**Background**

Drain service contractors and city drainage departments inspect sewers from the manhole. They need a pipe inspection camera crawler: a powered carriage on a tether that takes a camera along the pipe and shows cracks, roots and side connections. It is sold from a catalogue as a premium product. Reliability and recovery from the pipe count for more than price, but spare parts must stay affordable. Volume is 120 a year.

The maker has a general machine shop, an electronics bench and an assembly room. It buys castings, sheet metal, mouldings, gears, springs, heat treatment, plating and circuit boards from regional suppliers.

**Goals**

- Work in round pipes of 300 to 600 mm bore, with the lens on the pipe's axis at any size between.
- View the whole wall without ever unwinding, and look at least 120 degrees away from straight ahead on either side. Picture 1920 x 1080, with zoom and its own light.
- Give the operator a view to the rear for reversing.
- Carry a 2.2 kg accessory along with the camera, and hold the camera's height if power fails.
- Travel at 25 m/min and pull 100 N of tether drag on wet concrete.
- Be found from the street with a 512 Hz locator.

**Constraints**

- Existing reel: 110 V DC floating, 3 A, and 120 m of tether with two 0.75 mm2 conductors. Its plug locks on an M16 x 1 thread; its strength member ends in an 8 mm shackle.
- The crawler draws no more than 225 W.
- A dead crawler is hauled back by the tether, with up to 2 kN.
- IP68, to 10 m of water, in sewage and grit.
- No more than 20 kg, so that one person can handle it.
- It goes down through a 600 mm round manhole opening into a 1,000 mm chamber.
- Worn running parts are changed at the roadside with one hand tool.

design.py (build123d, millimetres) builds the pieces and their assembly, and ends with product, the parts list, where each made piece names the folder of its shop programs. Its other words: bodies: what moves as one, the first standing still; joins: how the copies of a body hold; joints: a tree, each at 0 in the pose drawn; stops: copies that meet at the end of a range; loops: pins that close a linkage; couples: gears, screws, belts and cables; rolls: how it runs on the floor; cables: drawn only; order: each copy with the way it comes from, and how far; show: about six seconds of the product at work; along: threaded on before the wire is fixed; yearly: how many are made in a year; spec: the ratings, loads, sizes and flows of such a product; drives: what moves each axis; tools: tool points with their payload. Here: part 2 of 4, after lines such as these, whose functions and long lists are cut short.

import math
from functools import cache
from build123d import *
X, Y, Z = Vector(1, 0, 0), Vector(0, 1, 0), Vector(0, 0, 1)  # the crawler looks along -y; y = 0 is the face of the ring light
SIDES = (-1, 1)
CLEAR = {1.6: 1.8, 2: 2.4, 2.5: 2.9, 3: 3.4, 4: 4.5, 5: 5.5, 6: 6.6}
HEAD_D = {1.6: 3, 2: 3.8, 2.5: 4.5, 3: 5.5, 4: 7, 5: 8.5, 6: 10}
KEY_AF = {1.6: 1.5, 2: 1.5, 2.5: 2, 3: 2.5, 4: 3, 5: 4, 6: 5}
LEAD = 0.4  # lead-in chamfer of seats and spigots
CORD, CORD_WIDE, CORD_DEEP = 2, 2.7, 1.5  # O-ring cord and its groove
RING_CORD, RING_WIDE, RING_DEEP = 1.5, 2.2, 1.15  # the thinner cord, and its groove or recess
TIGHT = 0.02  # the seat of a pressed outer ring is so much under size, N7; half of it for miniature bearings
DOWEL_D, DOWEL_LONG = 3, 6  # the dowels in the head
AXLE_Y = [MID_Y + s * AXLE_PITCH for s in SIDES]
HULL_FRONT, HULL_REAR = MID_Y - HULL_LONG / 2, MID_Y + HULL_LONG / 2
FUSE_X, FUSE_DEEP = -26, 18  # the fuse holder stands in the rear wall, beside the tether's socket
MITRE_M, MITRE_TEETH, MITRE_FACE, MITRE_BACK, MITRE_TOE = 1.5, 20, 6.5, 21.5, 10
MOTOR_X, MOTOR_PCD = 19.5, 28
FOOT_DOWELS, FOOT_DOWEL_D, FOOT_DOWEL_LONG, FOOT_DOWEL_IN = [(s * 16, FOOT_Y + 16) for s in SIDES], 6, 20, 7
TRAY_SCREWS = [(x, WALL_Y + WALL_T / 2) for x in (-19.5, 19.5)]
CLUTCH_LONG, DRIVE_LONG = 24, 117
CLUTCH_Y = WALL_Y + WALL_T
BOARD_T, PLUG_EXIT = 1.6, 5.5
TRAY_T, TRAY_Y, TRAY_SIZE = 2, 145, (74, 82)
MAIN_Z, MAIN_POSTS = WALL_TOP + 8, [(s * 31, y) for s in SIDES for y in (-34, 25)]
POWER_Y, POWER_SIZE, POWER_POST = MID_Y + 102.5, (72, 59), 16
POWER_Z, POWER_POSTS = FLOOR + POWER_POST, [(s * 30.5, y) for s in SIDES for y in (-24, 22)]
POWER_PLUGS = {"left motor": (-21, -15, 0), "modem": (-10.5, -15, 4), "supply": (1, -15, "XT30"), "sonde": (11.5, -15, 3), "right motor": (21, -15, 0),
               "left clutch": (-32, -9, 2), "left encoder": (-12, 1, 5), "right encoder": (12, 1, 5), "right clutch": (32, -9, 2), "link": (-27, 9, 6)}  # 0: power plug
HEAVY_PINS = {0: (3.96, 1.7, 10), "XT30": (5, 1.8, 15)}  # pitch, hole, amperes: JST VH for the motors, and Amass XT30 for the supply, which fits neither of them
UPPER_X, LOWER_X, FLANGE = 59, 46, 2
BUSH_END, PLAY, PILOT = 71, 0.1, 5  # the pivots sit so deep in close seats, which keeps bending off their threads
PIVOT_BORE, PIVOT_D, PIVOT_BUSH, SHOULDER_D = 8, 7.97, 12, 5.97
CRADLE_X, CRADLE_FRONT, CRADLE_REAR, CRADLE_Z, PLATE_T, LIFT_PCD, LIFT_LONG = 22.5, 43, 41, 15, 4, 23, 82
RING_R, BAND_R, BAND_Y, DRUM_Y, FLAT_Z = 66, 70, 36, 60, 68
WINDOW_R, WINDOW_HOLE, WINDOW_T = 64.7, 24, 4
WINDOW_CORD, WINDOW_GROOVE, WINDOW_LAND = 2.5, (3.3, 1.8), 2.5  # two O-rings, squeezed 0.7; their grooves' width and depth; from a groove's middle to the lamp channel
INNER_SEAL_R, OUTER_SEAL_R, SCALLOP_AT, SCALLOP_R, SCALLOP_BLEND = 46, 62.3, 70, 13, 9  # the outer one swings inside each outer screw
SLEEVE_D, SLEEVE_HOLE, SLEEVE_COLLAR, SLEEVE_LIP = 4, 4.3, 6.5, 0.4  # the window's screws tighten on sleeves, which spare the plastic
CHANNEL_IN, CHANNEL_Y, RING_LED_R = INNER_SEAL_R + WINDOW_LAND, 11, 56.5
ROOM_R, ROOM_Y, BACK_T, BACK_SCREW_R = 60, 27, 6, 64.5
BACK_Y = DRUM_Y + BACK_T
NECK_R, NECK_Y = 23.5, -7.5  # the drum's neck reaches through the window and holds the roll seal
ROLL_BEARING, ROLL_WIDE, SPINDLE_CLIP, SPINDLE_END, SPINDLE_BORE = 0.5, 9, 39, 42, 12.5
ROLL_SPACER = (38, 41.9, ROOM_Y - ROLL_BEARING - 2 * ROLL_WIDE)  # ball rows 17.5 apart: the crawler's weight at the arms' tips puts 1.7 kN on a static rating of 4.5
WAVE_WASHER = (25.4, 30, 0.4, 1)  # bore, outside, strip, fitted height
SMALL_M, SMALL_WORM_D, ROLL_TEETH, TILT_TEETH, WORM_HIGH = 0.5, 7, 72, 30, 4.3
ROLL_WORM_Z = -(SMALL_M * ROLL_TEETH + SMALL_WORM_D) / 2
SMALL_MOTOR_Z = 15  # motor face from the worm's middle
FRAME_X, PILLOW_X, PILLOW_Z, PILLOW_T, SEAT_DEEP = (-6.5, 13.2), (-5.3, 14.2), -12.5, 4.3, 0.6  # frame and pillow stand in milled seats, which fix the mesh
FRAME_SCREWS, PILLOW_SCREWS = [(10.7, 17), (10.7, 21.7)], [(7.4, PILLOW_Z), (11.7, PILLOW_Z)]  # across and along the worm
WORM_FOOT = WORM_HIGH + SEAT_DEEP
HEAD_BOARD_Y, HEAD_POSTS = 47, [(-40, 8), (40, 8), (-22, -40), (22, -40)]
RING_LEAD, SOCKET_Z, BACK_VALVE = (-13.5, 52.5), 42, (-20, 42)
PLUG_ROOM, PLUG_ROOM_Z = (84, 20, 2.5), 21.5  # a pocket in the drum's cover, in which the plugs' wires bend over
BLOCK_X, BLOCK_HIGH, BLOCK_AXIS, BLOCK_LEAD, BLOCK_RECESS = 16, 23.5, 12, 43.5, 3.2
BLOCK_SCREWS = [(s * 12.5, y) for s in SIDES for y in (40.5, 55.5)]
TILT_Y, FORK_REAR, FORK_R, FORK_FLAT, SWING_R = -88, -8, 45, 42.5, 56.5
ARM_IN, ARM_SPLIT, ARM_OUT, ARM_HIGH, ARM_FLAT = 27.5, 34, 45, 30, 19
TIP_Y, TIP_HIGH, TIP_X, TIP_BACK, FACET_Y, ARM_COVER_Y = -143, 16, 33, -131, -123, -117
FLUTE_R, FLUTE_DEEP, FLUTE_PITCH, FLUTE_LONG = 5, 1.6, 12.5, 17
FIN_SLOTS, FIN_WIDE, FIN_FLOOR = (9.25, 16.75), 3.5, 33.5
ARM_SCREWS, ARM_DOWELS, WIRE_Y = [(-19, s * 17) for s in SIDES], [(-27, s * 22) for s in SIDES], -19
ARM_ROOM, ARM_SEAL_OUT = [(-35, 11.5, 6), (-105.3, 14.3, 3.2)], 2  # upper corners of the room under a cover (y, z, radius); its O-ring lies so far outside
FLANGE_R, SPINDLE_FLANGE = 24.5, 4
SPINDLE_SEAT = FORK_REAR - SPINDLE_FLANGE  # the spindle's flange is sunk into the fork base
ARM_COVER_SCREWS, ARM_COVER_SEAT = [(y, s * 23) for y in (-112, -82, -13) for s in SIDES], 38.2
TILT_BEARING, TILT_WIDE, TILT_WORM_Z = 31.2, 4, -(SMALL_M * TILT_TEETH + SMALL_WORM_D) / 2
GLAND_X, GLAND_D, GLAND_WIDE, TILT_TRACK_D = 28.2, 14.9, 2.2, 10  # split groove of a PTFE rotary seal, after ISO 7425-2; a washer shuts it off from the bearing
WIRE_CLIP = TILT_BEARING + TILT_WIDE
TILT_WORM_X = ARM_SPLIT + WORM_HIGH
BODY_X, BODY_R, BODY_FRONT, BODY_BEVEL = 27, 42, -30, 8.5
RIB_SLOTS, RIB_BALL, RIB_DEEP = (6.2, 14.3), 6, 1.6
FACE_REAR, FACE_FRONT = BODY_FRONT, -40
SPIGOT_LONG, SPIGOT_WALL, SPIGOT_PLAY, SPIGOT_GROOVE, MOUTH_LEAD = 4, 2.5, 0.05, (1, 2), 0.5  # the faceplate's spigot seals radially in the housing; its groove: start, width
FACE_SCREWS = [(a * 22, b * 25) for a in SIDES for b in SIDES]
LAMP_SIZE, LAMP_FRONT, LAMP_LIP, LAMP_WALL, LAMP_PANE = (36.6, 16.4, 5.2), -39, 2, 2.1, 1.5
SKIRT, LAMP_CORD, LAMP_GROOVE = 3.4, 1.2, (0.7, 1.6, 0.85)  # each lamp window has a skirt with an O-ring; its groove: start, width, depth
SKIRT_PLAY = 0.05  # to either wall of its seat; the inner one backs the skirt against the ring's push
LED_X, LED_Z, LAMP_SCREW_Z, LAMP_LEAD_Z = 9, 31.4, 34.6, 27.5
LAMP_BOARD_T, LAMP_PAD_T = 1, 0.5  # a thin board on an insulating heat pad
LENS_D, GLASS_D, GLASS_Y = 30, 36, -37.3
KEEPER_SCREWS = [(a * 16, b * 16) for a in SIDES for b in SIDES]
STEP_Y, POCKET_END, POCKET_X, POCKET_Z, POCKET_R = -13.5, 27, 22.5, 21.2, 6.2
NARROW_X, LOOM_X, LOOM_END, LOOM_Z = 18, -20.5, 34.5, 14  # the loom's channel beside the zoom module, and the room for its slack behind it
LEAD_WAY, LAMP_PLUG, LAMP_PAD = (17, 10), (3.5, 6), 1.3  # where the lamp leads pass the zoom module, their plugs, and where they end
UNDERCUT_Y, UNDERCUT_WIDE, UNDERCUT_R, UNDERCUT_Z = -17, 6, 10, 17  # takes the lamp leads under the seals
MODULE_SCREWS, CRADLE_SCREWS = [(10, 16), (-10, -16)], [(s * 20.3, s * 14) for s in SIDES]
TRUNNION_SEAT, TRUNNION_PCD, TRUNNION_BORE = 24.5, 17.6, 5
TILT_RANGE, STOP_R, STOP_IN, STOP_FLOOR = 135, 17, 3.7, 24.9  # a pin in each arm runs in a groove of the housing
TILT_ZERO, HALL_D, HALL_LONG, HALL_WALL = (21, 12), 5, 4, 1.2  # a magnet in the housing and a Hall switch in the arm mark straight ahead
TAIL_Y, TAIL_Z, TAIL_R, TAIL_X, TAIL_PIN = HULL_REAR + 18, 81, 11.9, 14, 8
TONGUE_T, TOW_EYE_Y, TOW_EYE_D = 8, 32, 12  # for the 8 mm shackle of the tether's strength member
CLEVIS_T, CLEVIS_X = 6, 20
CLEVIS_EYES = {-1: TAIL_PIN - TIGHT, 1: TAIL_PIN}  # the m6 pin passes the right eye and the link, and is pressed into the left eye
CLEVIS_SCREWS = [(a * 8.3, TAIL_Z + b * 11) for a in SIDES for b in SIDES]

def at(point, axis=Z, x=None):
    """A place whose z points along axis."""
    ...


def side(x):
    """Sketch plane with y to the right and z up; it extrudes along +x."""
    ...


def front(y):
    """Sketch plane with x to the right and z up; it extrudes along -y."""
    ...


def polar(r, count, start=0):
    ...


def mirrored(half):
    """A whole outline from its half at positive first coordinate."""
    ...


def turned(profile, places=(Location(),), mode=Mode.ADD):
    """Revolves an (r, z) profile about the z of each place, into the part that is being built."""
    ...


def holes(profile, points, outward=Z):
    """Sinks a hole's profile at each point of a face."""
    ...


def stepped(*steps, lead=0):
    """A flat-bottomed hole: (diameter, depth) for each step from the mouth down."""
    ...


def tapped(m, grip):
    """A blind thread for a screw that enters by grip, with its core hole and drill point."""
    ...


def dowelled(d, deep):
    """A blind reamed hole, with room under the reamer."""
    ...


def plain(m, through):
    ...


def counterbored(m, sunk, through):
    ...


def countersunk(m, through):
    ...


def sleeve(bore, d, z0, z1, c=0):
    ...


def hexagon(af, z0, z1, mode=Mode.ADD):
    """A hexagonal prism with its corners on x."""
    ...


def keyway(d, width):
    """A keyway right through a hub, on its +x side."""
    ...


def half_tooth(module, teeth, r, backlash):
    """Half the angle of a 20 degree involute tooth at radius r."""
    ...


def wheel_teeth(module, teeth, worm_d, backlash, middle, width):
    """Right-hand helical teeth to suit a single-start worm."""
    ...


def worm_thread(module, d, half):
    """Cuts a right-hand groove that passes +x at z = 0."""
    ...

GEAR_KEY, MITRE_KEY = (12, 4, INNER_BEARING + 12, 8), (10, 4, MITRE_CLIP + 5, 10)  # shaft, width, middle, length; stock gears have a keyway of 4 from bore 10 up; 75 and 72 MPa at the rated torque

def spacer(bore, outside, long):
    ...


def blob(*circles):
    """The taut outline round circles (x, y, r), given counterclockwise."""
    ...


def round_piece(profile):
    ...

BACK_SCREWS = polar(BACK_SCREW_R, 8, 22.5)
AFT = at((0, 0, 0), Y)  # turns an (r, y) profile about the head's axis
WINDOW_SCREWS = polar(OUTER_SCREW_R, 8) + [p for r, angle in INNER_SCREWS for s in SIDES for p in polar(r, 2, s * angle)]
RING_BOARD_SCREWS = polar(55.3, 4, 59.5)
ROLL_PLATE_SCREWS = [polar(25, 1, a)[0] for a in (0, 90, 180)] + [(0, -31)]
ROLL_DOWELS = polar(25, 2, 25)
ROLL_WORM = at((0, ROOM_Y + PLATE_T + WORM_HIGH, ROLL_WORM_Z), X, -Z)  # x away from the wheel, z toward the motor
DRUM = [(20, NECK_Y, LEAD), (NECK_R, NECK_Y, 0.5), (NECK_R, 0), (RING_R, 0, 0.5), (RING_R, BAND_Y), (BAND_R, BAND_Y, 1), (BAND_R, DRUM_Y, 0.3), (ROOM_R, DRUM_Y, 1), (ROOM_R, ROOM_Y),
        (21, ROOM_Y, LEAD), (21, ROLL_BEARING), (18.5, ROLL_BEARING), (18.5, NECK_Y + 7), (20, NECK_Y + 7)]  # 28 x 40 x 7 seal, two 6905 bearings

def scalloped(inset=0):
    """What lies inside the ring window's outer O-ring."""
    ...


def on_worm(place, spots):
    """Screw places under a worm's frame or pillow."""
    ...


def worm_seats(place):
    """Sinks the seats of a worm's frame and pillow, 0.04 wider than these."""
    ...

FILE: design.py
@cache
def make_light_drum():
    wide, deep = WINDOW_GROOVE
    channel, groove = scalloped(WINDOW_LAND) - Circle(CHANNEL_IN), scalloped(-wide / 2) - scalloped(wide / 2)
    with BuildPart() as drum:
        turned(DRUM, [AFT])
        turned(sleeve(2 * NECK_R, 2 * WINDOW_R + 0.4, 0, WINDOW_T), [AFT], Mode.SUBTRACT)  # the window lies on the metal
        turned(sleeve(2 * INNER_SEAL_R - wide, 2 * INNER_SEAL_R + wide, WINDOW_T, WINDOW_T + deep), [AFT], Mode.SUBTRACT)
        extrude(front(WINDOW_T) * groove, -deep, mode=Mode.SUBTRACT)
        extrude(front(WINDOW_T) * channel, WINDOW_T - CHANNEL_Y, mode=Mode.SUBTRACT)
        with Locations((0, DRUM_Y, FLAT_Z + 5)):  # seat of the top block
            Box(60, 2 * DRUM_Y, 10, mode=Mode.SUBTRACT)
        holes(tapped(3, 5.6), [(x, WINDOW_T, z) for x, z in WINDOW_SCREWS], -Y)
        holes(tapped(2.5, 4.4), [(x, CHANNEL_Y, z) for x, z in RING_BOARD_SCREWS], -Y)
        holes(stepped((8, ROOM_Y - CHANNEL_Y)), [(RING_LEAD[0], ROOM_Y, RING_LEAD[1])], Y)
        holes(tapped(3, 6), [(x, ROOM_Y, z) for x, z in HEAD_POSTS], Y)
        holes(tapped(3, 6), [(x, ROOM_Y, z) for x, z in ROLL_PLATE_SCREWS], Y)
        holes(dowelled(DOWEL_D, DOWEL_LONG / 2), [(x, ROOM_Y, z) for x, z in ROLL_DOWELS], Y)
        holes(tapped(4, 7), [(x, DRUM_Y, z) for x, z in BACK_SCREWS], Y)
        holes(tapped(3, 5.7), [(x, y, FLAT_Z) for x, y in BLOCK_SCREWS])
        holes(stepped((5, 10)), [(0, BLOCK_LEAD, FLAT_Z)])
    return drum.part


@cache
def make_ring_window():
    with BuildPart() as window:
        turned(sleeve(2 * WINDOW_HOLE, 2 * WINDOW_R, 0, WINDOW_T))
        holes(stepped((SLEEVE_HOLE, WINDOW_T)), [(*p, WINDOW_T) for p in WINDOW_SCREWS])  # room to grow when warm
    return window.part


WINDOW_SLEEVE = [(1.55, 0), (SLEEVE_D / 2, 0), (SLEEVE_D / 2, WINDOW_T), (SLEEVE_COLLAR / 2, WINDOW_T), (SLEEVE_COLLAR / 2, WINDOW_T + SLEEVE_LIP), (1.55, WINDOW_T + SLEEVE_LIP)]


@cache
def make_window_sleeve():
    return round_piece(WINDOW_SLEEVE)


@cache
def make_roll_spacer():
    return round_piece(spacer(*ROLL_SPACER))


BACK_COVER = [(0, DRUM_Y), (ROOM_R - 5, DRUM_Y), (ROOM_R - 5, DRUM_Y - 6.5), (ROOM_R - 0.04, DRUM_Y - 6.5, 0.8), (ROOM_R - 0.04, DRUM_Y - 4.5), (ROOM_R - CORD_DEEP, DRUM_Y - 4.5), (ROOM_R - CORD_DEEP, DRUM_Y - 4.5 + CORD_WIDE),
              (ROOM_R - 0.04, DRUM_Y - 4.5 + CORD_WIDE), (ROOM_R - 0.04, DRUM_Y), (BAND_R, DRUM_Y, 0.3), (BAND_R, BACK_Y, 0.5), (0, BACK_Y)]


@cache
def make_drum_cover():
    with BuildPart() as cover:
        turned(BACK_COVER, [AFT])
        with BuildSketch(front(DRUM_Y)):
            with Locations((0, PLUG_ROOM_Z)):
                RectangleRounded(*PLUG_ROOM[:2], 6.2)
        extrude(amount=-PLUG_ROOM[2], mode=Mode.SUBTRACT)
        holes(plain(4, BACK_T), [(x, BACK_Y, z) for x, z in BACK_SCREWS[:4]], Y)
        holes(countersunk(4, BACK_T), [(x, BACK_Y, z) for x, z in BACK_SCREWS[4:]], Y)
        holes(stepped((16, BACK_T)), [(0, BACK_Y, SOCKET_Z)], Y)  # M16 x 1.5, for the M12 socket
        holes(stepped((8, BACK_T)), [(BACK_VALVE[0], BACK_Y, BACK_VALVE[1])], Y)  # M8 x 1 fill valve
    return cover.part


@cache
def make_top_block():
    with BuildPart() as block:
        with BuildSketch(Plane.XY.offset(FLAT_Z)):
            with Locations((0, (BAND_Y + DRUM_Y) / 2)):
                RectangleRounded(2 * BLOCK_X, DRUM_Y - BAND_Y, 3.5)
        extrude(amount=BLOCK_HIGH)
        holes(stepped((14, BLOCK_RECESS), lead=2), [(0, BAND_Y, FLAT_Z + BLOCK_AXIS)], -Y)
        holes(stepped((16.1, 12), (12, 19.2), lead=LEAD), [(0, DRUM_Y, FLAT_Z + BLOCK_AXIS)], Y)  # rear-view camera
        holes(stepped((9, RING_DEEP), (5, BLOCK_AXIS)), [(0, BLOCK_LEAD, FLAT_Z)], -Z)
        holes(plain(3, BLOCK_HIGH), [(x, y, FLAT_Z + BLOCK_HIGH) for x, y in BLOCK_SCREWS])
    return block.part


SPINDLE_SCREWS, SLIP_SCREWS = polar(19.5, 4, 45), polar(9.3, 3, 60)
ROLL_TRACK = [(14, FORK_REAR), (14, ROLL_BEARING - 1.5), (13.4, ROLL_BEARING)]
SPINDLE = [(SPINDLE_BORE / 2, SPINDLE_SEAT - 2, 0.3), (8, SPINDLE_SEAT - 2, 0.3), (8, SPINDLE_SEAT), (FLANGE_R, SPINDLE_SEAT, 0.3), (FLANGE_R, FORK_REAR, 0.5), *ROLL_TRACK, (12.5, ROLL_BEARING),
           (12.5, SPINDLE_CLIP), (11.95, SPINDLE_CLIP), (11.95, SPINDLE_CLIP + 1.3), (12.5, SPINDLE_CLIP + 1.3), (12.5, SPINDLE_END, 0.5), (SPINDLE_BORE / 2, SPINDLE_END, 0.3)]
ZERO_R = 9.3  # of the magnet that marks the upright head


@cache
def make_roll_spindle():
    """Along z, with the magnet's pocket on +x."""
    with BuildPart() as spindle:
        turned(SPINDLE)
        holes(countersunk(3, SPINDLE_FLANGE), [(*p, FORK_REAR) for p in SPINDLE_SCREWS])
        holes(tapped(2, 3.5), [(*p, SPINDLE_END) for p in SLIP_SCREWS])
        holes(stepped((3.05, 2)), [(ZERO_R, 0, SPINDLE_END)])
    return spindle.part


@cache
def make_roll_plate():
    """Keeps the roll bearings in, and carries the worm."""
    with BuildPart() as plate:
        with BuildSketch(front(ROOM_Y)):
            add(blob((0, 0, 29.5), (-13, -33.5, 4.5), (21, -33, 4)))
            Circle(18.5, mode=Mode.SUBTRACT)
            with Locations((SMALL_MOTOR_Z + 19.5, ROLL_WORM_Z)):  # the motor sinks in here
                RectangleRounded(40, 15.2, 1.6, mode=Mode.SUBTRACT)
        extrude(amount=-PLATE_T)
        holes(countersunk(3, PLATE_T), [(x, ROOM_Y + PLATE_T, z) for x, z in ROLL_PLATE_SCREWS], Y)
        holes(stepped((DOWEL_D, PLATE_T)), [(x, ROOM_Y + PLATE_T, z) for x, z in ROLL_DOWELS], Y)
        worm_seats(ROLL_WORM)
        holes(stepped((2, PLATE_T)), on_worm(ROLL_WORM, FRAME_SCREWS + PILLOW_SCREWS), Y)
    return plate.part


SMALL_WIDE, SMALL_LASH = 4, 0.06
ROLL_SLIP, TILT_SLIP = (25, 26.5, 10), (7, 8, 4.5)  # shaft, bore and width of the tolerance rings on which the wheels slip before their teeth break
_mid, _tip = ROOM_Y + PLATE_T + WORM_HIGH, SMALL_M * (ROLL_TEETH / 2 + 1)
ROLL_HUB = ROOM_Y + WAVE_WASHER[3]
ROLL_WHEEL = [(ROLL_SLIP[1] / 2, ROLL_HUB, 0.2), (15, ROLL_HUB), (15, _mid - 2), (_tip, _mid - 2), (_tip, _mid + 2), (15, _mid + 2), (15, SPINDLE_CLIP), (ROLL_SLIP[1] / 2, SPINDLE_CLIP, 0.2)]
_tip = SMALL_M * (TILT_TEETH / 2 + 1)
TILT_WHEEL = [(TILT_SLIP[1] / 2, WIRE_CLIP, 0.2), (5.2, WIRE_CLIP), (5.2, TILT_WORM_X - 2), (_tip, TILT_WORM_X - 2), (_tip, TILT_WORM_X + 2), (TILT_SLIP[1] / 2, TILT_WORM_X + 2)]


@cache
def make_roll_wheel():
    with BuildPart() as wheel:
        add(wheel_teeth(SMALL_M, ROLL_TEETH, SMALL_WORM_D, SMALL_LASH, ROOM_Y + PLATE_T + WORM_HIGH, SMALL_WIDE))
        turned(sleeve(0, 30, ROLL_HUB, SPINDLE_CLIP))
        for end, way in ((ROLL_HUB, -Z), (SPINDLE_CLIP, Z)):
            holes(stepped((ROLL_SLIP[1], ROLL_SLIP[2]), lead=0.2), [(0, 0, end)], way)
    return wheel.part


@cache
def make_tilt_wheel():
    with BuildPart() as wheel:
        add(wheel_teeth(SMALL_M, TILT_TEETH, SMALL_WORM_D, SMALL_LASH, TILT_WORM_X, SMALL_WIDE))
        turned(sleeve(0, 10.4, WIRE_CLIP, TILT_WORM_X))
        holes(stepped((TILT_SLIP[1], 10), lead=0.2), [(0, 0, WIRE_CLIP)], -Z)
    return wheel.part


SMALL_THREAD, SMALL_SET_Z, SMALL_NUT, SMALL_END = 5, 9.6, PILLOW_Z - 3, PILLOW_Z - 5.4
SMALL_WORM = [(0, SMALL_END), (1, SMALL_END, 0.25), (1, SMALL_NUT - 0.2), (0.7, SMALL_NUT - 0.2), (0.7, SMALL_NUT + 0.8), (1.5, SMALL_NUT + 0.8, 0.2), (1.5, PILLOW_Z + 3), (2.1, PILLOW_Z + 3),  # an M2 nut holds both bearings
              (2.1, -SMALL_THREAD), (SMALL_WORM_D / 2 + SMALL_M, -SMALL_THREAD), (SMALL_WORM_D / 2 + SMALL_M, SMALL_THREAD),
              (2.75, SMALL_THREAD), (2.75, 7.6), (3.5, 7.6), (3.5, 11.6, 0.2), (1.5, 11.6), (1.5, 4), (0, 4)]


@cache
def make_head_worm():
    with BuildPart() as worm:
        turned(sleeve(0, SMALL_WORM_D + 2 * SMALL_M, -SMALL_THREAD, SMALL_THREAD))
        worm_thread(SMALL_M, SMALL_WORM_D, SMALL_THREAD)
        turned([p for p in SMALL_WORM if p[0] < 4])
        turned(sleeve(0, 3, 4, 12), mode=Mode.SUBTRACT)
        holes(stepped((2, 3.5)), [(0, 3.5, SMALL_SET_Z)], Y)
    return worm.part


@cache
def make_motor_frame():
    """About the middle of a head worm; it stands on y = -WORM_FOOT."""
    with BuildPart() as frame:
        with BuildSketch(front(-WORM_FOOT)):
            with Locations((FRAME_X[0], SMALL_MOTOR_Z - 1.5)):
                Rectangle(FRAME_X[1] - FRAME_X[0], 1.5, align=Align.MIN)
        extrude(amount=-WORM_FOOT - WORM_HIGH)
        with BuildSketch(front(-WORM_FOOT)):
            with Locations((FRAME_X[1] - 5, SMALL_MOTOR_Z - 1.5)):
                Rectangle(5, 10.7, align=Align.MIN)
        extrude(amount=-3)
        holes(stepped((4.2, 1.5)), [(0, 0, SMALL_MOTOR_Z)])
        holes(plain(1.6, 1.5), [(s * 4.5, 0, SMALL_MOTOR_Z) for s in SIDES])
        holes(plain(2, 3), [(a, 3 - WORM_FOOT, b) for a, b in FRAME_SCREWS], Y)
    return frame.part


@cache
def make_worm_pillow():
    """Takes the worm's thrust both ways, between the flanges of two bearings; placed like the motor frame."""
    with BuildPart() as pillow:
        with BuildSketch(front(-WORM_FOOT)):
            with Locations((sum(PILLOW_X) / 2, PILLOW_Z)):
                RectangleRounded(PILLOW_X[1] - PILLOW_X[0], PILLOW_T, 1.7)
        extrude(amount=-2 * WORM_FOOT)
        with Locations((-PILLOW_X[0], 3 - WORM_FOOT, PILLOW_Z)):
            Box(20, 20, 20, align=(Align.MIN, Align.MIN, Align.CENTER), mode=Mode.SUBTRACT)
        holes(stepped((7, PILLOW_T)), [(0, 0, PILLOW_Z + PILLOW_T / 2)])  # F683 bearings, sliding in H7
        holes(plain(2, 3), [(a, 3 - WORM_FOOT, b) for a, b in PILLOW_SCREWS], Y)
    return pillow.part


# ---- Fork, about the head's axis; the arm and its cover are drawn on the right ----

TILT_WORM = at((TILT_WORM_X, TILT_Y, TILT_WORM_Z), Y, Z)  # x toward the wheel, z toward the motor
FACET_RUN = Vector(ARM_OUT - TIP_X, FACET_Y - TIP_Y).normalized()
FACET_OUT = FACET_RUN.cross(Z)
ARM_SECTION = [(ARM_IN, -ARM_HIGH), (ARM_SPLIT, -ARM_HIGH), (ARM_OUT, -ARM_FLAT), (ARM_OUT, ARM_FLAT), (ARM_SPLIT, ARM_HIGH), (ARM_IN, ARM_HIGH)]
ARM_PROFILE = [(FORK_REAR, ARM_HIGH), (TIP_BACK, ARM_HIGH), (TIP_Y, TIP_HIGH), (TIP_Y, -TIP_HIGH), (TIP_BACK, -ARM_HIGH), (FORK_REAR, -ARM_HIGH)]
ARM_ROUND, CREST_ROUND = 2, 4


@cache
def make_fork_base():
    with BuildPart() as base:
        with BuildSketch(front(FORK_REAR)):
            Circle(FORK_R)
            Rectangle(2 * ARM_IN, 2 * FORK_FLAT, mode=Mode.INTERSECT)
            with Locations([(a * x, b * (FIN_FLOOR + 10)) for x in FIN_SLOTS for a in SIDES for b in SIDES]):
                Rectangle(FIN_WIDE, 20, mode=Mode.SUBTRACT)
        extrude(amount=42)
        with BuildSketch(side(0)):  # the camera swings in here
            with Locations((TILT_Y, 0)):
                Circle(SWING_R)
        extrude(amount=ARM_IN, both=True, mode=Mode.SUBTRACT)
        holes(stepped((2 * FLANGE_R + 0.4, SPINDLE_FLANGE)), [(0, FORK_REAR, 0)], Y)
        holes(stepped((20, RING_DEEP), (16.05, 2.5), (13, 12)), [(0, SPINDLE_SEAT, 0)], Y)
        holes(tapped(3, 6), [(x, SPINDLE_SEAT, z) for x, z in SPINDLE_SCREWS], Y)
        for s in SIDES:
            holes(stepped((13, RING_DEEP), (8, ARM_IN)), [(s * ARM_IN, WIRE_Y, 0)], s * X)
            holes(tapped(4, 7.5), [(s * ARM_IN, y, z) for y, z in ARM_SCREWS], s * X)
            holes(dowelled(DOWEL_D, DOWEL_LONG / 2), [(s * ARM_IN, y, z) for y, z in ARM_DOWELS], s * X)
    return base.part


def arm_room(grow=0):
    """The room under an arm's cover, in y and z; it narrows between the arm's two screws."""
    corners = [(WIRE_Y, 0, 4.5), *ARM_ROOM, *[(y, -z, r) for y, z, r in reversed(ARM_ROOM)]]
    return blob(*[(y, z, r + grow) for y, z, r in corners])


@cache
def make_fork_arm():
    tip, groove = Vector(TIP_X, TIP_Y), arm_room(ARM_SEAL_OUT + RING_WIDE / 2) - arm_room(ARM_SEAL_OUT - RING_WIDE / 2)
    with BuildPart() as arm:
        with BuildSketch(side(ARM_IN)):
            Polygon(*ARM_PROFILE, align=None)
        extrude(amount=ARM_OUT - ARM_IN)
        fillet(arm.faces().sort_by(Axis.X)[0].edges().sort_by(Axis.Y)[:-1], ARM_ROUND)
        with BuildSketch(front(0)) as section:
            Polygon(*ARM_SECTION, align=None)
            fillet(section.vertices().group_by(Axis.X)[0], CREST_ROUND)
        extrude(amount=-2 * TIP_Y, mode=Mode.INTERSECT)
        split(bisect_by=Plane(tip, z_dir=FACET_OUT), keep=Keep.BOTTOM)
        for k in (-1, 0, 1):  # flutes
            flute = at(tip + FACET_OUT * (FLUTE_R - FLUTE_DEEP) + FACET_RUN * FLUTE_LONG + Z * k * FLUTE_PITCH, FACET_RUN, FACET_OUT)
            with BuildSketch(Plane(flute * Rot(90, 0, 0))) as half:
                with Locations((0, -FLUTE_LONG)):
                    SlotCenterToCenter(2 * FLUTE_LONG, 2 * FLUTE_R, rotation=90)
                split(bisect_by=Plane.YZ)
            revolve(axis=Axis(flute.position, FACET_RUN), mode=Mode.SUBTRACT)
        with Locations((ARM_SPLIT, ARM_COVER_Y, 0)):  # the cover lies here
            Box(20, -TIP_Y, 3 * ARM_HIGH, align=(Align.MIN, Align.MIN, Align.CENTER), mode=Mode.SUBTRACT)
        with BuildSketch(side(ARM_SPLIT)):  # room for the tilt motor
            with Locations((TILT_Y + SMALL_MOTOR_Z + 16, TILT_WORM_Z)):
                RectangleRounded(38, 13, 3.2)
        extrude(amount=-1, mode=Mode.SUBTRACT)
        extrude(side(ARM_SPLIT) * groove, RING_DEEP, dir=-X, mode=Mode.SUBTRACT)
        holes(stepped((16 - TIGHT / 2, ARM_SPLIT - GLAND_X - GLAND_WIDE), lead=0.3), [(ARM_SPLIT, TILT_Y, 0)], X)  # 688 bearing and seal washer
        holes(stepped((GLAND_D, GLAND_WIDE), (TILT_TRACK_D + 0.2, ARM_SPLIT - ARM_IN), lead=0.25), [(GLAND_X + GLAND_WIDE, TILT_Y, 0)], X)
        holes(stepped((8, ARM_SPLIT - ARM_IN)), [(ARM_SPLIT, WIRE_Y, 0)], X)
        holes(countersunk(4, ARM_SPLIT - ARM_IN), [(ARM_SPLIT, y, z) for y, z in ARM_SCREWS], X)
        holes(tapped(2.5, 3.8), [(ARM_SPLIT, y, z) for y, z in ARM_COVER_SCREWS], X)
        holes(dowelled(DOWEL_D, STOP_IN), [(ARM_IN, y, z) for y, z in [(TILT_Y - STOP_R, 0), *ARM_DOWELS]], -X)
        holes(stepped((HALL_D, ARM_SPLIT - ARM_IN - HALL_WALL)), [(ARM_SPLIT, TILT_Y + TILT_ZERO[0], TILT_ZERO[1])], X)
        worm_seats(TILT_WORM)
        holes(tapped(2, 3), on_worm(TILT_WORM, FRAME_SCREWS + PILLOW_SCREWS), X)
    return arm.part


COVER_HIGH = ARM_HIGH - 1.4


@cache
def make_arm_cover():
    """It is screwed down on the arm's metal, so that the groove alone sets the O-ring's squeeze."""
    with BuildPart() as cover:
        with BuildSketch(front(FORK_REAR)):
            Polygon(*ARM_SECTION, align=None)
            with Locations((ARM_SPLIT, 0)):
                Rectangle(20, 2 * COVER_HIGH, align=(Align.MIN, Align.CENTER), mode=Mode.INTERSECT)
        extrude(amount=FORK_REAR - ARM_COVER_Y - 0.2)
        extrude(side(ARM_SPLIT) * arm_room(), ARM_OUT - 1.5 - ARM_SPLIT, dir=X, mode=Mode.SUBTRACT)
        holes(counterbored(2.5, ARM_OUT - ARM_COVER_SEAT, ARM_OUT - ARM_SPLIT), [(ARM_OUT, y, z) for y, z in ARM_COVER_SCREWS], X)
    return cover.part


SEAL_WASHER = [(TILT_TRACK_D / 2 + 0.1, GLAND_X + GLAND_WIDE), (7.95, GLAND_X + GLAND_WIDE), (7.95, TILT_BEARING), (7, TILT_BEARING), (7, TILT_BEARING - 0.2), (TILT_TRACK_D / 2 + 0.1, TILT_BEARING - 0.2)]


@cache
def make_seal_washer():
    """The inner wall of the tilt seal's groove. The bearing's outer ring clamps it, and its inner ring turns clear of it."""
    return round_piece(SEAL_WASHER)

# ---- Camera, about the tilt axis ----

RIB_PATH = BODY_R - RIB_DEEP + RIB_BALL / 2
TRUNNION_SCREWS = polar(TRUNNION_PCD / 2, 4, 45)  # y, z
TILT_TRACK = [(TILT_TRACK_D / 2, BODY_X), (TILT_TRACK_D / 2, GLAND_X + GLAND_WIDE), (TILT_TRACK_D / 2 - 0.3, TILT_BEARING)]  # a cone leads the seal on
_inner = [(3.98, TRUNNION_SEAT - 2.3, 0.3), (3.98, TRUNNION_SEAT), (11.95, TRUNNION_SEAT, 0.3), (11.95, BODY_X), *TILT_TRACK, (4, TILT_BEARING)]
TILT_CLIP = TILT_WORM_X + 2
DRIVE_TRUNNION = [(0, TRUNNION_SEAT - 2.3), *_inner, (4, WIRE_CLIP, 0.2), (3.5, WIRE_CLIP), (3.5, TILT_CLIP), (3.35, TILT_CLIP), (3.35, TILT_CLIP + 0.9), (3.5, TILT_CLIP + 0.9), (3.5, TILT_CLIP + 2, 0.3), (0, TILT_CLIP + 2)]
WIRE_TRUNNION = [(TRUNNION_BORE / 2, TRUNNION_SEAT - 2.3, 0.3), *_inner, (4, WIRE_CLIP), (3.8, WIRE_CLIP), (3.8, WIRE_CLIP + 0.9), (4, WIRE_CLIP + 0.9), (4, WIRE_CLIP + 1.8, 0.2), (TRUNNION_BORE / 2, WIRE_CLIP + 1.8, 0.3)]


def trunnion(profile):
    with BuildPart() as stub:
        turned(profile)
        holes(countersunk(2, BODY_X - TRUNNION_SEAT), [(*p, BODY_X) for p in TRUNNION_SCREWS])
    return stub.part


@cache
def make_drive_trunnion():
    return trunnion(DRIVE_TRUNNION)


@cache
def make_wire_trunnion():
    return trunnion(WIRE_TRUNNION)


def camera_room(inset=0):
    """The mouth of the camera housing, in x and z."""
    with BuildSketch() as room:
        RectangleRounded(2 * (POCKET_X - inset), 2 * (POCKET_Z - inset), POCKET_R - inset)
    return room.sketch


def lamp_outline(grow=0, lip=0):
    """The upper lamp window in x and z, with or without the lips at its ends."""
    wide, high, r = LAMP_SIZE
    with BuildSketch() as outline:
        with Locations((0, LED_Z)):
            RectangleRounded(wide + 2 * (grow + lip), high + 2 * grow, r + grow + 0.75 * lip)
    return outline.sketch


@cache
def make_camera_housing():
    stop_arc = CenterArc((0, 0), STOP_R, 180 - (TILT_RANGE - 0.8), 2 * (TILT_RANGE - 0.8))
    moat = lamp_outline(SKIRT_PLAY) - lamp_outline(-LAMP_WALL - SKIRT_PLAY)
    with BuildPart() as body:
        with BuildSketch(side(0)):
            Circle(BODY_R)
            Rectangle(BODY_R, 2 * BODY_R, align=(Align.MAX, Align.CENTER))
            with Locations((BODY_FRONT, 0)):
                Rectangle(BODY_R, 3 * BODY_R, align=(Align.MAX, Align.CENTER), mode=Mode.SUBTRACT)
        extrude(amount=BODY_X, both=True)
        chamfer([e for e in body.edges() if abs(abs(e.center().X) - BODY_X) < 0.01 and e.center().Y > BODY_FRONT + 1], BODY_BEVEL)
        for x in [s * x for x in RIB_SLOTS for s in SIDES]:  # cooling grooves round the back
            with BuildSketch(Plane.XZ):
                with Locations((x, -RIB_PATH)):
                    Circle(RIB_BALL / 2)
            revolve(axis=Axis.X, revolution_arc=180, mode=Mode.SUBTRACT)
            with Locations([at((x, 0, s * RIB_PATH), -Y) for s in SIDES]):
                Sphere(RIB_BALL / 2, arc_size1=0, align=None, mode=Mode.SUBTRACT)
        extrude(front(BODY_FRONT) * camera_room(), BODY_FRONT - STEP_Y, mode=Mode.SUBTRACT)
        chamfer(body.faces().sort_by(Axis.Y)[0].inner_wires().edges(), MOUTH_LEAD)
        with BuildSketch(front(STEP_Y)):
            RectangleRounded(2 * NARROW_X, 2 * POCKET_Z, POCKET_R)
        extrude(amount=STEP_Y - POCKET_END, mode=Mode.SUBTRACT)
        with BuildSketch(front(STEP_Y)):  # the loom's channel and room
            RectangleRounded(2 * NARROW_X, 2 * LOOM_Z, POCKET_R)
            with Locations((LOOM_X + POCKET_R, 0)):
                Circle(POCKET_R)
        extrude(amount=STEP_Y - LOOM_END, mode=Mode.SUBTRACT)
        with BuildSketch(front(BODY_FRONT)):  # seats of the lamp windows' skirts
            with PolarLocations(0, 2):
                add(moat)
        extrude(amount=-SKIRT - 0.2, mode=Mode.SUBTRACT)
        holes(stepped((6, UNDERCUT_Y - BODY_FRONT)), [(0, BODY_FRONT, s * LAMP_LEAD_Z) for s in SIDES], -Y)  # ways for the lamp leads
        turned(sleeve(0, 2 * UNDERCUT_R, 0, UNDERCUT_WIDE), [at((0, UNDERCUT_Y, s * UNDERCUT_Z), -Y) for s in SIDES], Mode.SUBTRACT)
        holes(stepped((3.05, 2.5)), [(BODY_X, *TILT_ZERO)], X)  # the magnet is potted in
        holes(tapped(2.5, 7), [(x, BODY_FRONT, z) for x, z in FACE_SCREWS], -Y)
        holes(tapped(2, 3.5), [(0, BODY_FRONT, s * LAMP_SCREW_Z) for s in SIDES], -Y)
        holes(tapped(2, 3.5), [(x, STEP_Y, z) for x, z in CRADLE_SCREWS], -Y)
        for s in SIDES:
            holes(stepped((24, BODY_X - TRUNNION_SEAT), (12, BODY_X - TRUNNION_SEAT + RING_DEEP), (8, 10)), [(s * BODY_X, 0, 0)], s * X)
            holes(tapped(2, 3.5), [(s * TRUNNION_SEAT, y, z) for y, z in TRUNNION_SCREWS], s * X)
            with BuildSketch(side(s * BODY_X)):  # groove of the stop pin
                SlotArc(stop_arc, 3.6)
            extrude(amount=s * (STOP_FLOOR - BODY_X), mode=Mode.SUBTRACT)
    return body.part


FACE_SUNK, BEZEL_D, BEZEL_DEEP = 1, 34, 0.4
_quarter = [(BODY_X, 25.5), (LAMP_SIZE[0] / 2 + 0.2, 34)]
FACE_OUTLINE = mirrored([(x, -z) for x, z in reversed(_quarter)] + _quarter)


@cache
def make_faceplate():
    """It is screwed down on the housing's metal, and leaves the lamp windows' lips free of that load."""
    notch, rebate = lamp_outline(0.2), lamp_outline(0.2, LAMP_LIP)
    spigot, groove = camera_room(SPIGOT_PLAY) - camera_room(SPIGOT_WALL), camera_room() - camera_room(RING_DEEP)
    with BuildPart() as plate:
        with BuildSketch(front(FACE_REAR)) as outline:
            Polygon(*FACE_OUTLINE, align=None)
            with PolarLocations(0, 2):
                add(notch, mode=Mode.SUBTRACT)
            fillet([v for v in outline.vertices() if abs(v.Y) > 33.9], 1.6)
        extrude(amount=FACE_REAR - FACE_FRONT)
        with BuildSketch(front(FACE_REAR)):  # holds the lamp windows' lips
            with PolarLocations(0, 2):
                add(rebate)
        extrude(amount=LAMP_LIP + PLAY, mode=Mode.SUBTRACT)
        extrude(front(FACE_REAR) * spigot, -SPIGOT_LONG)
        extrude(front(FACE_REAR + SPIGOT_GROOVE[0]) * groove, -SPIGOT_GROOVE[1], mode=Mode.SUBTRACT)
        holes(stepped((GLASS_D + 0.4, FACE_REAR - GLASS_Y), (35, FACE_REAR - GLASS_Y + RING_DEEP), (LENS_D + 1, 10), lead=0.3), [(0, FACE_REAR, 0)], Y)
        holes(tapped(2, 3.5), [(x, FACE_REAR, z) for x, z in KEEPER_SCREWS], Y)
        holes(stepped((BEZEL_D, BEZEL_DEEP)), [(0, FACE_FRONT, 0)], -Y)
        holes(stepped((LENS_D + 1, 0.8), lead=0.5), [(0, FACE_FRONT + BEZEL_DEEP, 0)], -Y)
        holes(stepped((5.5, FACE_SUNK), (CLEAR[2.5], 10)), [(x, FACE_FRONT, z) for x, z in FACE_SCREWS], -Y)
    return plate.part


@cache
def make_lamp_window():
    """A cap that seals radially in the housing; the faceplate holds it by its lips."""
    start, wide, deep = LAMP_GROOVE
    outer, lips, hollow, groove = lamp_outline(), lamp_outline(0, LAMP_LIP), lamp_outline(-LAMP_WALL), lamp_outline(1) - lamp_outline(-deep)
    with BuildPart() as window:
        extrude(front(BODY_FRONT + SKIRT) * outer, BODY_FRONT + SKIRT - LAMP_FRONT)
        extrude(front(BODY_FRONT) * lips, LAMP_LIP)
        extrude(front(BODY_FRONT + SKIRT) * hollow, BODY_FRONT + SKIRT - LAMP_FRONT - LAMP_PANE, mode=Mode.SUBTRACT)
        extrude(front(BODY_FRONT + start) * groove, -wide, mode=Mode.SUBTRACT)
    return window.part


KEEPER_T, KEEPER_LONG = 1.5, FACE_REAR - GLASS_Y - 2.05


@cache
def make_glass_keeper():
    """Holds the lens glass on its O-ring against the water; its flange lies on z = 0, inside the faceplate's spigot."""
    outline = camera_room(SPIGOT_WALL + 0.15)
    with BuildPart() as keeper:
        with BuildSketch():
            add(outline)
            with Locations(KEEPER_SCREWS):
                Circle(CLEAR[2] / 2, mode=Mode.SUBTRACT)
        extrude(amount=-KEEPER_T)
        turned(sleeve(0, GLASS_D + 0.2, 0, KEEPER_LONG))
        turned(sleeve(0, LENS_D + 1, -KEEPER_T, KEEPER_LONG), mode=Mode.SUBTRACT)
    return keeper.part


@cache
def make_module_cradle():
    outline = camera_room(0.15)
    with BuildPart() as cradle:
        with BuildSketch():
            add(outline)
            Circle(LENS_D / 2 + 0.2, mode=Mode.SUBTRACT)
            with Locations(MODULE_SCREWS + CRADLE_SCREWS):
                Circle(1.1, mode=Mode.SUBTRACT)
            with Locations([(-LEAD_WAY[0], s * LEAD_WAY[1]) for s in SIDES]):
                Circle(LAMP_PLUG[0] / 2 + PLAY, mode=Mode.SUBTRACT)
        extrude(amount=1)
    return cradle.part


# ---- Tail ----

@cache
def make_tail_clevis():
    with BuildPart() as clevis:
        with BuildSketch(side(0)):
            with Locations((HULL_REAR, TAIL_Z)):
                Rectangle(CLEVIS_T, 35, align=(Align.MIN, Align.CENTER))
        extrude(amount=CLEVIS_X, both=True)
        for s in SIDES:
            with BuildSketch(side(s * (TAIL_X + 0.2))):
                with Locations((TAIL_Y, TAIL_Z)):
                    Circle(8)
                    Rectangle(TAIL_Y - HULL_REAR, 16, align=(Align.MAX, Align.CENTER))
            extrude(amount=s * (CLEVIS_X - TAIL_X - 0.2))
            holes(stepped((CLEVIS_EYES[s], CLEVIS_X - TAIL_X)), [(s * CLEVIS_X, TAIL_Y, TAIL_Z)], s * X)
        holes(countersunk(5, CLEVIS_T), [(x, HULL_REAR + CLEVIS_T, z) for x, z in CLEVIS_SCREWS], Y)
    return clevis.part


@cache
def make_tail_swivel():
    """The tow link, about its pivot: it takes all the tether's pull, 2 kN at most, and the socket none. The square heel stops it level, the back stops it upright."""
    half = [(-TAIL_R, TAIL_R), (TAIL_R, TAIL_R), (2 * TAIL_R - TONGUE_T / 2, TONGUE_T / 2), (TOW_EYE_Y + TAIL_X, TONGUE_T / 2)]
    with BuildPart() as swivel:
        with BuildSketch(side(0)) as profile:
            Polygon(*[(y, -z) for y, z in half], *reversed(half), align=None)
            fillet(profile.vertices().group_by(Axis.X)[2], 6.2)
            fillet(profile.vertices().group_by(Axis.X)[0].sort_by(Axis.Y)[-1], TAIL_R)
        extrude(amount=TAIL_X, both=True)
        with BuildSketch():
            with Locations((0, TOW_EYE_Y)):
                Rectangle(3 * TAIL_X, 2 * TAIL_X, align=(Align.CENTER, Align.MIN))
                Circle(TAIL_X, mode=Mode.SUBTRACT)
        extrude(amount=TAIL_R, both=True, mode=Mode.SUBTRACT)
        holes(stepped((TOW_EYE_D, TONGUE_T)), [(0, TOW_EYE_Y, TONGUE_T / 2)])
        holes(stepped((TAIL_PIN + 0.1, 2 * TAIL_X)), [(TAIL_X, 0, 0)], X)
    return swivel.part


# ---- Tray and boards ----

@cache
def make_tray():
    with BuildPart() as tray:
        with BuildSketch():
            RectangleRounded(*TRAY_SIZE, 8)
            with Locations(MAIN_POSTS):
                Circle(2.1, mode=Mode.SUBTRACT)
            with Locations([(x, y - TRAY_Y) for x, y in TRAY_SCREWS]):
                Circle(CLEAR[3] / 2, mode=Mode.SUBTRACT)
        extrude(amount=TRAY_T)
    return tray.part


def board(outline, spots, d, thick=BOARD_T):
    with BuildPart() as laminate:
        with BuildSketch():
            add(outline)
            with Locations(spots):
                Circle(d / 2, mode=Mode.SUBTRACT)
        extrude(amount=thick)
    return laminate.part


HEAD_BOARD_R, HEAD_BOARD_TOP, STUB_D, STUB_HOLE, LAMP_BOARD = 51, 30, 5, 8, (31.6, 11.8)


@cache
def make_main_board():
    return board(RectangleRounded(*TRAY_SIZE, 8), MAIN_POSTS, 3.2)


@cache
def make_power_board():
    headers = [(x, y, *HEAVY_PINS[ways][:2]) for x, y, ways in POWER_PLUGS.values() if ways in HEAVY_PINS]
    pins = [Pos(x + s * pitch / 2, y) * Circle(d / 2) for x, y, pitch, d in headers for s in SIDES]
    return board(RectangleRounded(*POWER_SIZE, 7) - pins, POWER_POSTS, 3.2)


@cache
def make_head_board():
    return board(Circle(HEAD_BOARD_R) - Pos(0, HEAD_BOARD_TOP + 20) * Rectangle(120, 40) - Circle(STUB_HOLE / 2), HEAD_POSTS, 3.2)


@cache
def make_ring_board():
    return board(scalloped(WINDOW_LAND + 0.4) - Circle(CHANNEL_IN + 0.4), RING_BOARD_SCREWS, 2.7)


@cache
def make_lamp_board():
    """From the middle between its two LEDs."""
    return board(RectangleRounded(*LAMP_BOARD, 3.5), [(0, LAMP_SCREW_Z - LED_Z)], 2.2, LAMP_BOARD_T)


@cache
def make_lamp_pad():
    """Glass-backed heat pad, 3 W/m K and 4 kV, tacky on both faces: it holds the whole board down, and passes its 4 W at 2 K."""
    return board(RectangleRounded(*LAMP_BOARD, 3.5) - Pos(0, LAMP_LEAD_Z - LED_Z) * Circle(3), [(0, LAMP_SCREW_Z - LED_Z)], 2.2, LAMP_PAD_T)


# ---- Bought parts ----

def screw(m, long, head, top, af):
    """A screw whose head, given as a profile, bears on z = 0."""
    with BuildPart() as bolt:
        turned([(0, -long), (m / 2, -long, 0.12 * m), *head, (0, top)])
        if af:
            hexagon(af, top - 0.5 * m, top, Mode.SUBTRACT)
        else:  # cross recess
            with Locations((0, 0, top)), PolarLocations(0, 2, angular_range=180):
                Box(1.15 * m, 0.25 * m, m, mode=Mode.SUBTRACT)
    return bolt.part


@cache
def make_cap_screw(m, long):
    return screw(m, long, [(m / 2, 0), (HEAD_D[m] / 2, 0), (HEAD_D[m] / 2, m, 0.1 * m)], m, KEY_AF[m])


@cache
def make_flat_screw(m, long):
    return screw(m, long, [(m / 2, -0.62 * m), (1.12 * m, 0)], 0, 0.62 * m)


@cache
def make_button_screw(m, long):
    return screw(m, long, [(m / 2, 0), (0.95 * m, 0), (0.95 * m, 0.09 * m), (0.86 * m, 0.23 * m), (0.68 * m, 0.41 * m), (0.42 * m, 0.55 * m)], 0.55 * m, 2)


@cache
def make_pan_screw(m, long):
    high = {2: 1.6, 2.5: 2.1, 3: 2.4}[m]
    return screw(m, long, [(m / 2, 0), (m, 0), (m, 0.45 * high), (0.85 * m, 0.78 * high), (0.6 * m, high)], high, 0)


@cache
def make_set_screw(m, long):
    return screw(m, long, [(m / 2, 0)], 0, 0.48 * m)


@cache
def make_shoulder_screw(long):
    return screw(5, long + PLAY + 9.5, [(2.5, -long - PLAY), (SHOULDER_D / 2, -long - PLAY), (SHOULDER_D / 2, 0), (5, 0), (5, 4.5, 0.4)], 4.5, 3)


def hex_part(af, high, profile):
    """A hexagon with chamfered corners, with a turned profile added."""
    with BuildPart() as part:
        hexagon(af, 0, high)
        turned([(0, 0), (af / 2, 0), (0.6 * af, 0.08 * af), (0.6 * af, high - 0.08 * af), (af / 2, high), (0, high)], mode=Mode.INTERSECT)
        if profile:
            turned(profile)
    return part.part


def bored(part, d, z0, z1):
    with BuildPart() as hollow:
        add(part)
        turned(sleeve(0, d, z0, z1), mode=Mode.SUBTRACT)
    return hollow.part


@cache
def make_nut(m, af, high):
    return bored(hex_part(af, high, None), m, 0, high)


NUT_HIGH = 5


@cache
def make_flange_nut():
    return bored(hex_part(8, NUT_HIGH, [(0, 0), (5.9, 0), (5.9, 1), (3.9, 1.8), (0, 1.8)]), 5, 0, NUT_HIGH)


EYE_BOLT_D = 8  # thread, major diameter
EYE_BOLT_PITCH = 1.25  # thread pitch
EYE_BOLT_L = 13  # thread length below the collar
EYE_BOLT_COLLAR = 20  # collar diameter
EYE_BOLT_E = 6  # collar height
EYE_BOLT_OUTER = 36  # ring, outer diameter
EYE_BOLT_INNER = 20  # ring, inner diameter
EYE_BOLT_H = 36  # from the seat to the ring's top


@cache
def make_eye_bolt():
    wire = (EYE_BOLT_OUTER - EYE_BOLT_INNER) / 2
    middle = EYE_BOLT_H - EYE_BOLT_OUTER / 2
    with BuildPart() as bolt:
        Cylinder(EYE_BOLT_D / 2, EYE_BOLT_L, align=(Align.CENTER, Align.CENTER, Align.MAX))
        chamfer(bolt.faces().sort_by(Axis.Z)[0].edges(), EYE_BOLT_PITCH * 0.6)
        # the collar rises as a cone into the ring
        Cylinder(EYE_BOLT_COLLAR / 2, 0.45 * EYE_BOLT_E, align=(Align.CENTER, Align.CENTER, Align.MIN))
        with Locations((0, 0, 0.45 * EYE_BOLT_E)):
            Cone(0.49 * EYE_BOLT_COLLAR, 0.28 * wire, 0.55 * EYE_BOLT_E, align=(Align.CENTER, Align.CENTER, Align.MIN))
        with Locations(Location((0, 0, middle), (90, 0, 0))):
            Torus(EYE_BOLT_OUTER / 2 - wire / 2, wire / 2)
    return bolt.part


@cache
def make_dome_nut():
    dome = [(3.8 * math.cos(math.radians(a)), 6.2 + 3.8 * math.sin(math.radians(a))) for a in range(0, 90, 15)]
    return bored(hex_part(8, 4, [(0, 4), (3.8, 4), *dome, (0, 10)]), 5, 0, 6)


@cache
def make_standoff(long):
    return bored(hex_part(5.5, long, sleeve(0, 3, -6, 0)), 3, long - 7, long)


@cache
def make_gland():
    """M12 x 1.5, for cable of 5."""
    return bored(hex_part(14, 4, [(0, -6), (6, -6), (6, 6), (7.5, 6, 0.5), (7.5, 15), (5.5, 19), (0, 19)]), 5, -6, 19)


@cache
def make_fill_valve():
    return hex_part(10, 3, [(0, -6), (4, -6), (4, 3), (3.5, 3), (3.5, 6), (4.7, 6), (4.7, 14, 1), (0, 14)])


@cache
def make_socket():
    """M12 A-coded panel socket, screwed into M16 x 1.5."""
    return bored(hex_part(18, 4, sleeve(0, 16, -6.5, 0)), 12, -3, 4)


@cache
def make_tether_socket():
    with BuildPart() as socket:
        add(hex_part(20, 4, [(0, -6.5), (8, -6.5), (8, 14, 0.5), (0, 14)]))
        holes(stepped((12, 10)), [(0, 0, 14)])
        turned(sleeve(0, 1.5, 4, 11), [Pos(p) for p in polar(3.7, 6)])
    return socket.part


@cache
def make_fuse_holder():
    """M12 x 1, with a slotted cap."""
    with BuildPart() as holder:
        add(hex_part(15, 3, [(0, -FUSE_DEEP), (5.25, -FUSE_DEEP, 0.5), (5.25, -6.5), (6, -6.5), (6, 14, 0.8), (0, 14)]))
        with Locations((0, 0, 14)):
            Box(12, 1.2, 3, mode=Mode.SUBTRACT)
    return holder.part


@cache
def make_pull_dowel():
    """A screw in its thread draws it; a flat vents the blind hole."""
    with BuildPart() as dowel:
        turned(sleeve(0, FOOT_DOWEL_D + TIGHT / 2, 0, FOOT_DOWEL_LONG, 0.5))  # m6
        holes(stepped((4, 6), (3.3, 10)), [(0, 0, FOOT_DOWEL_LONG)])
        split(bisect_by=side(FOOT_DOWEL_D / 2 - 0.15), keep=Keep.BOTTOM)
    return dowel.part


@cache
def make_head_plug():
    with BuildPart() as plug:
        turned([(0, -2.5), (6, -2.5), (6, 4), (9, 4, 0.5), (9, 14, 0.5), (7, 14), (7, 15), (8, 15), (8, 34), (5, 44), (0, 44)])
        with PolarLocations(9.3, 18):  # knurled collar
            with Locations((0, 0, 9)):
                Box(1.2, 1.2, 10, mode=Mode.SUBTRACT)
    return plug.part


BEARINGS = {"6001": (12, 28, 8), "6903": (17, 30, 7), "6802": (15, 24, 5), "6901": (12, 24, 6), "708": (8, 22, 7), "6900": (10, 22, 6), "6905": (25, 42, ROLL_WIDE), "688": (8, 16, TILT_WIDE), "F683": (3, 7, 3)}
BEARING_NAMES = {"688": "deep groove ball bearing 618/8, 8 x 16 x 4, greased", "708": "angular contact ball bearing 708 A, 8 x 22 x 7", "F683": "flanged ball bearing F683ZZ, 3 x 7 x 3"}


def raceway(r, wide):
    """Where the balls, drawn as part of the outer ring, lie in the inner one."""
    return [(r, 0.35 * wide), (r - 0.1 * wide, wide / 2), (r, 0.65 * wide)]


@cache
def make_inner_ring(name):
    d, outside, wide = BEARINGS[name]
    r = d / 2 + 0.16 * (outside - d)
    return round_piece([(d / 2, 0, 0.2), (r, 0), *raceway(r, wide), (r, wide), (d / 2, wide, 0.2)])


@cache
def make_outer_ring(name):
    d, outside, wide = BEARINGS[name]
    r, lip = d / 2 + 0.16 * (outside - d) + 0.04, outside / 2 - 0.16 * (outside - d)
    rim = [(outside / 2 + 0.55, 0), (outside / 2 + 0.55, 0.8), (outside / 2, 0.8)] if name.startswith("F") else [(outside / 2, 0, 0.2)]
    return round_piece([(r, 0.3), (lip, 0.3), (lip, 0), *rim, (outside / 2, wide, 0.2), (lip, wide), (lip, wide - 0.3), (r, wide - 0.3), *reversed(raceway(r, wide))])


@cache
def make_shaft_seal(d, outside):
    """Type DC: one sprung lip faces the water and one the gas fill, with grease between."""
    r, h = d / 2, (outside - d) / 2
    half = [(1, 0.7), (0.93, 0), (0.75, 0), (0.72, 3), (0.42, 3), (0.45, 0.3), (0.3, 0.2), (0, 1.2), (0, 1.6), (0.25, 3.2)]
    section = half + [(a, 7 - z) for a, z in reversed(half)]
    return round_piece([(r + a * h, z) for a, z in section])


@cache
def make_tilt_seal():
    """An O-ring presses a PTFE ring onto the shaft. Its outer edge scrapes, its inner one holds the gas, and grease lies between."""
    r, middle = TILT_TRACK_D / 2, GLAND_WIDE / 2
    half = [(GLAND_D / 2, 0.5), (GLAND_D / 2 - 0.7, 1), (r + 1, 0.5), (r + 1, 1), (r, 1), (r, 0.3), (r + 0.3, 0.15)]
    return round_piece([(a, middle - z) for a, z in half] + [(a, middle + z) for a, z in reversed(half)])


@cache
def make_wave_washer():
    """Three waves, drawn 0.1 into what it presses on at each side."""
    bore, outside, strip, fitted = WAVE_WASHER
    lift = lambda angle: (fitted + 2 * PLAY - strip) * (1 - math.cos(math.radians(3 * angle))) / 2 - PLAY
    section = lambda angle: Rot(0, 0, angle) * Wire.make_polygon([(r, 0, z) for r, z in sleeve(bore, outside, lift(angle), lift(angle) + strip)])
    with BuildPart() as washer:
        with PolarLocations(0, 3):
            add(Solid.make_loft([section(angle) for angle in range(0, 121, 10)]))
    return washer.part


@cache
def make_bush(d, outside, long, flange=0):
    collar = [(flange / 2, 0), (flange / 2, FLANGE), (outside / 2, FLANGE)] if flange else [(outside / 2, 0, 0.3)]
    return round_piece([(d / 2 + 0.01, 0, 0.3), *collar, (outside / 2, long, 0.3), (d / 2 + 0.01, long, 0.3)])


@cache
def make_ring(bore, outside, thick, c=0):
    return round_piece(sleeve(bore, outside, 0, thick, c))


@cache
def make_tolerance_ring(shaft, bore, wide):
    return round_piece(sleeve(shaft - TIGHT, bore + TIGHT, 0, wide, 0.1))


@cache
def make_stub_grommet():
    """Holds the slip ring's stub against turning, and gives where board and spindle are not in line."""
    return round_piece([(STUB_D / 2 - 0.1, -0.6), (STUB_HOLE / 2 + 0.1, -0.6, 0.3), (STUB_HOLE / 2 + 0.1, BOARD_T), (5, BOARD_T), (5, BOARD_T + 0.8), (STUB_D / 2 - 0.1, BOARD_T + 0.8)])


@cache
def make_o_ring(bore, cord):
    with BuildPart() as ring:
        Torus((bore + cord) / 2, cord / 2)
    return ring.part


@cache
def make_cord_ring(wide, long, r, cord=CORD):
    with BuildPart() as ring:
        with BuildSketch(mode=Mode.PRIVATE) as shape:
            SlotOverall(wide, long) if 2 * r == long else RectangleRounded(wide, long, r)
        with BuildSketch(Plane((0, long / 2, 0), z_dir=X)):
            Circle(cord / 2)
        sweep(path=shape.wire())
    return ring.part


def laid_cord(path, cord):
    """An O-ring as it lies in its groove."""
    with BuildPart() as ring:
        with BuildSketch(Plane(path @ 0, z_dir=path % 0)):
            Circle(cord / 2)
        sweep(path=path)
    return ring.part


@cache
def make_arm_seal():
    return laid_cord(arm_room(ARM_SEAL_OUT).wire(), RING_CORD)


@cache
def make_window_seal():
    return laid_cord(scalloped().wire(), WINDOW_CORD)


CIRCLIPS = {7: (6.7, 0.8, 3.1, 1.4), 8: (7.6, 0.8, 3.2, 1.5), 10: (9.6, 1, 3.3, 1.8), 25: (23.9, 1.2, 4.4, 3)}  # DIN 471: groove, thickness, lug, back


@cache
def make_circlip(d):
    groove, thick, lug, back = CIRCLIPS[d]
    with BuildPart() as clip:
        with BuildSketch():
            with Locations((0, 0.2 * back)):
                Circle(groove / 2 + 0.8 * back)
            Rectangle(0.24 * d + 1.8 * lug, groove / 2 + lug, align=(Align.CENTER, Align.MAX))
            Circle(groove / 2 + lug, mode=Mode.INTERSECT)
            Circle(groove / 2, mode=Mode.SUBTRACT)
            Rectangle(0.24 * d, d + lug, align=(Align.CENTER, Align.MAX), mode=Mode.SUBTRACT)
        extrude(amount=thick)
    return clip.part


@cache
def make_key(width, long):
    with BuildPart() as key:
        with BuildSketch():
            Rectangle(long, width)
        extrude(amount=width)
    return key.part


@cache
def make_mitre_gear():
    """From the apex of its cone; the first tooth and the keyway lie on +x."""
    cone, c = MITRE_M * MITRE_TEETH / math.sqrt(2), math.sqrt(0.5)
    teeth = MITRE_TEETH * math.sqrt(2)  # of the spur gear on its back cone
    heights, small = (-1.6 * MITRE_M, -0.5 * MITRE_M, 0.3 * MITRE_M, MITRE_M), 1 - MITRE_FACE / cone
    flank = [(h, (cone + h) * half_tooth(MITRE_M, teeth, cone + h, 0.18)) for h in heights]
    heel = [Vector(c * (cone + h), s * w, c * (cone - h)) for s in SIDES for h, w in flank[::s]]
    root = Vector(c * (cone - 1.25 * MITRE_M), c * (cone + 1.25 * MITRE_M))
    with BuildPart() as gear:
        turned([(5, MITRE_TOE), (root.X * small - 1.3, MITRE_TOE), (root.X * small, root.Y * small), (root.X, root.Y), (root.X - 1.5, root.Y + 1.5), (8.5, root.Y + 1.5), (8.5, MITRE_BACK), (5, MITRE_BACK, 0.3)])
        with PolarLocations(0, MITRE_TEETH):
            add(Solid.make_loft([Wire.make_polygon([p * k for p in heel]) for k in (small + 0.01, 0.99)], ruled=True))
        keyway(*MITRE_KEY[:2])
    return gear.part


def gear_motor(d, gear, long, boss, shaft, screws, m):
    """A round gearmotor with its encoder; the gearbox's face lies on z = 0."""
    r = d / 2
    with BuildPart() as motor:
        turned([(shaft / 2 + 0.03, -3), (shaft / 2 + 0.03, boss[1]), (boss[0] / 2, boss[1]), (boss[0] / 2, 0), (r, 0, 0.3), (r, -gear), (r - 0.5, -gear), (r - 0.5, -gear - 1), (r - 0.1, -gear - 1),
                (r - 0.1, -0.9 * long), (r - 0.8, -0.9 * long), (r - 0.8, -long, 0.5), (0, -long), (0, -3)])
        holes(stepped((m, 2.2 * m)), [(*p, 0) for p in screws])
    return motor.part


DRIVE_SCREWS, LIFT_SCREWS, SMALL_SCREWS = polar(MOTOR_PCD / 2, 4, 45), polar(LIFT_PCD / 2, 4, 45), polar(4.5, 2)
ROLL_LONG, TILT_LONG = 36, 32


@cache
def make_drive_motor():
    return gear_motor(36, 46, DRIVE_LONG, (22, 2), 8, DRIVE_SCREWS, 3)


@cache
def make_lift_motor():
    return gear_motor(28, 32, LIFT_LONG, (16, 2), 6, LIFT_SCREWS, 2.5)


@cache
def make_roll_motor():
    return gear_motor(16, 13, ROLL_LONG, (4, 0.8), 3, SMALL_SCREWS, 1.6)


@cache
def make_tilt_motor():
    with BuildPart() as motor:
        Box(12, 10, 9, align=(Align.CENTER, Align.CENTER, Align.MAX))
        with BuildSketch():
            Circle(6)
            Rectangle(12, 10, mode=Mode.INTERSECT)
        extrude(amount=-TILT_LONG)
        turned(sleeve(0, 4, 0, 0.8))
        holes(stepped((3.06, 3.8)), [(0, 0, 0.8)])
        holes(stepped((1.6, 3.5)), [(*p, 0) for p in SMALL_SCREWS])
    return motor.part


@cache
def make_motor_shaft(d, long, flat):
    """Its flat looks along +y."""
    with BuildPart() as shaft:
        turned(sleeve(0, d - 0.02, -2.95, long, 0.2))
        with Locations((0, flat - d / 2, long)):
            Box(d, d, 1.5 * long, align=(Align.CENTER, Align.MIN, Align.CENTER), mode=Mode.SUBTRACT)
    return shaft.part


CLUTCH_STUB = CLUTCH_Y - AXLE_Y[0]  # from the clutch's face to the mitre gear's apex
CLUTCH_KEY = (*MITRE_KEY[:2], CLUTCH_STUB + MOTOR_X - MITRE_KEY[2], MITRE_KEY[3])
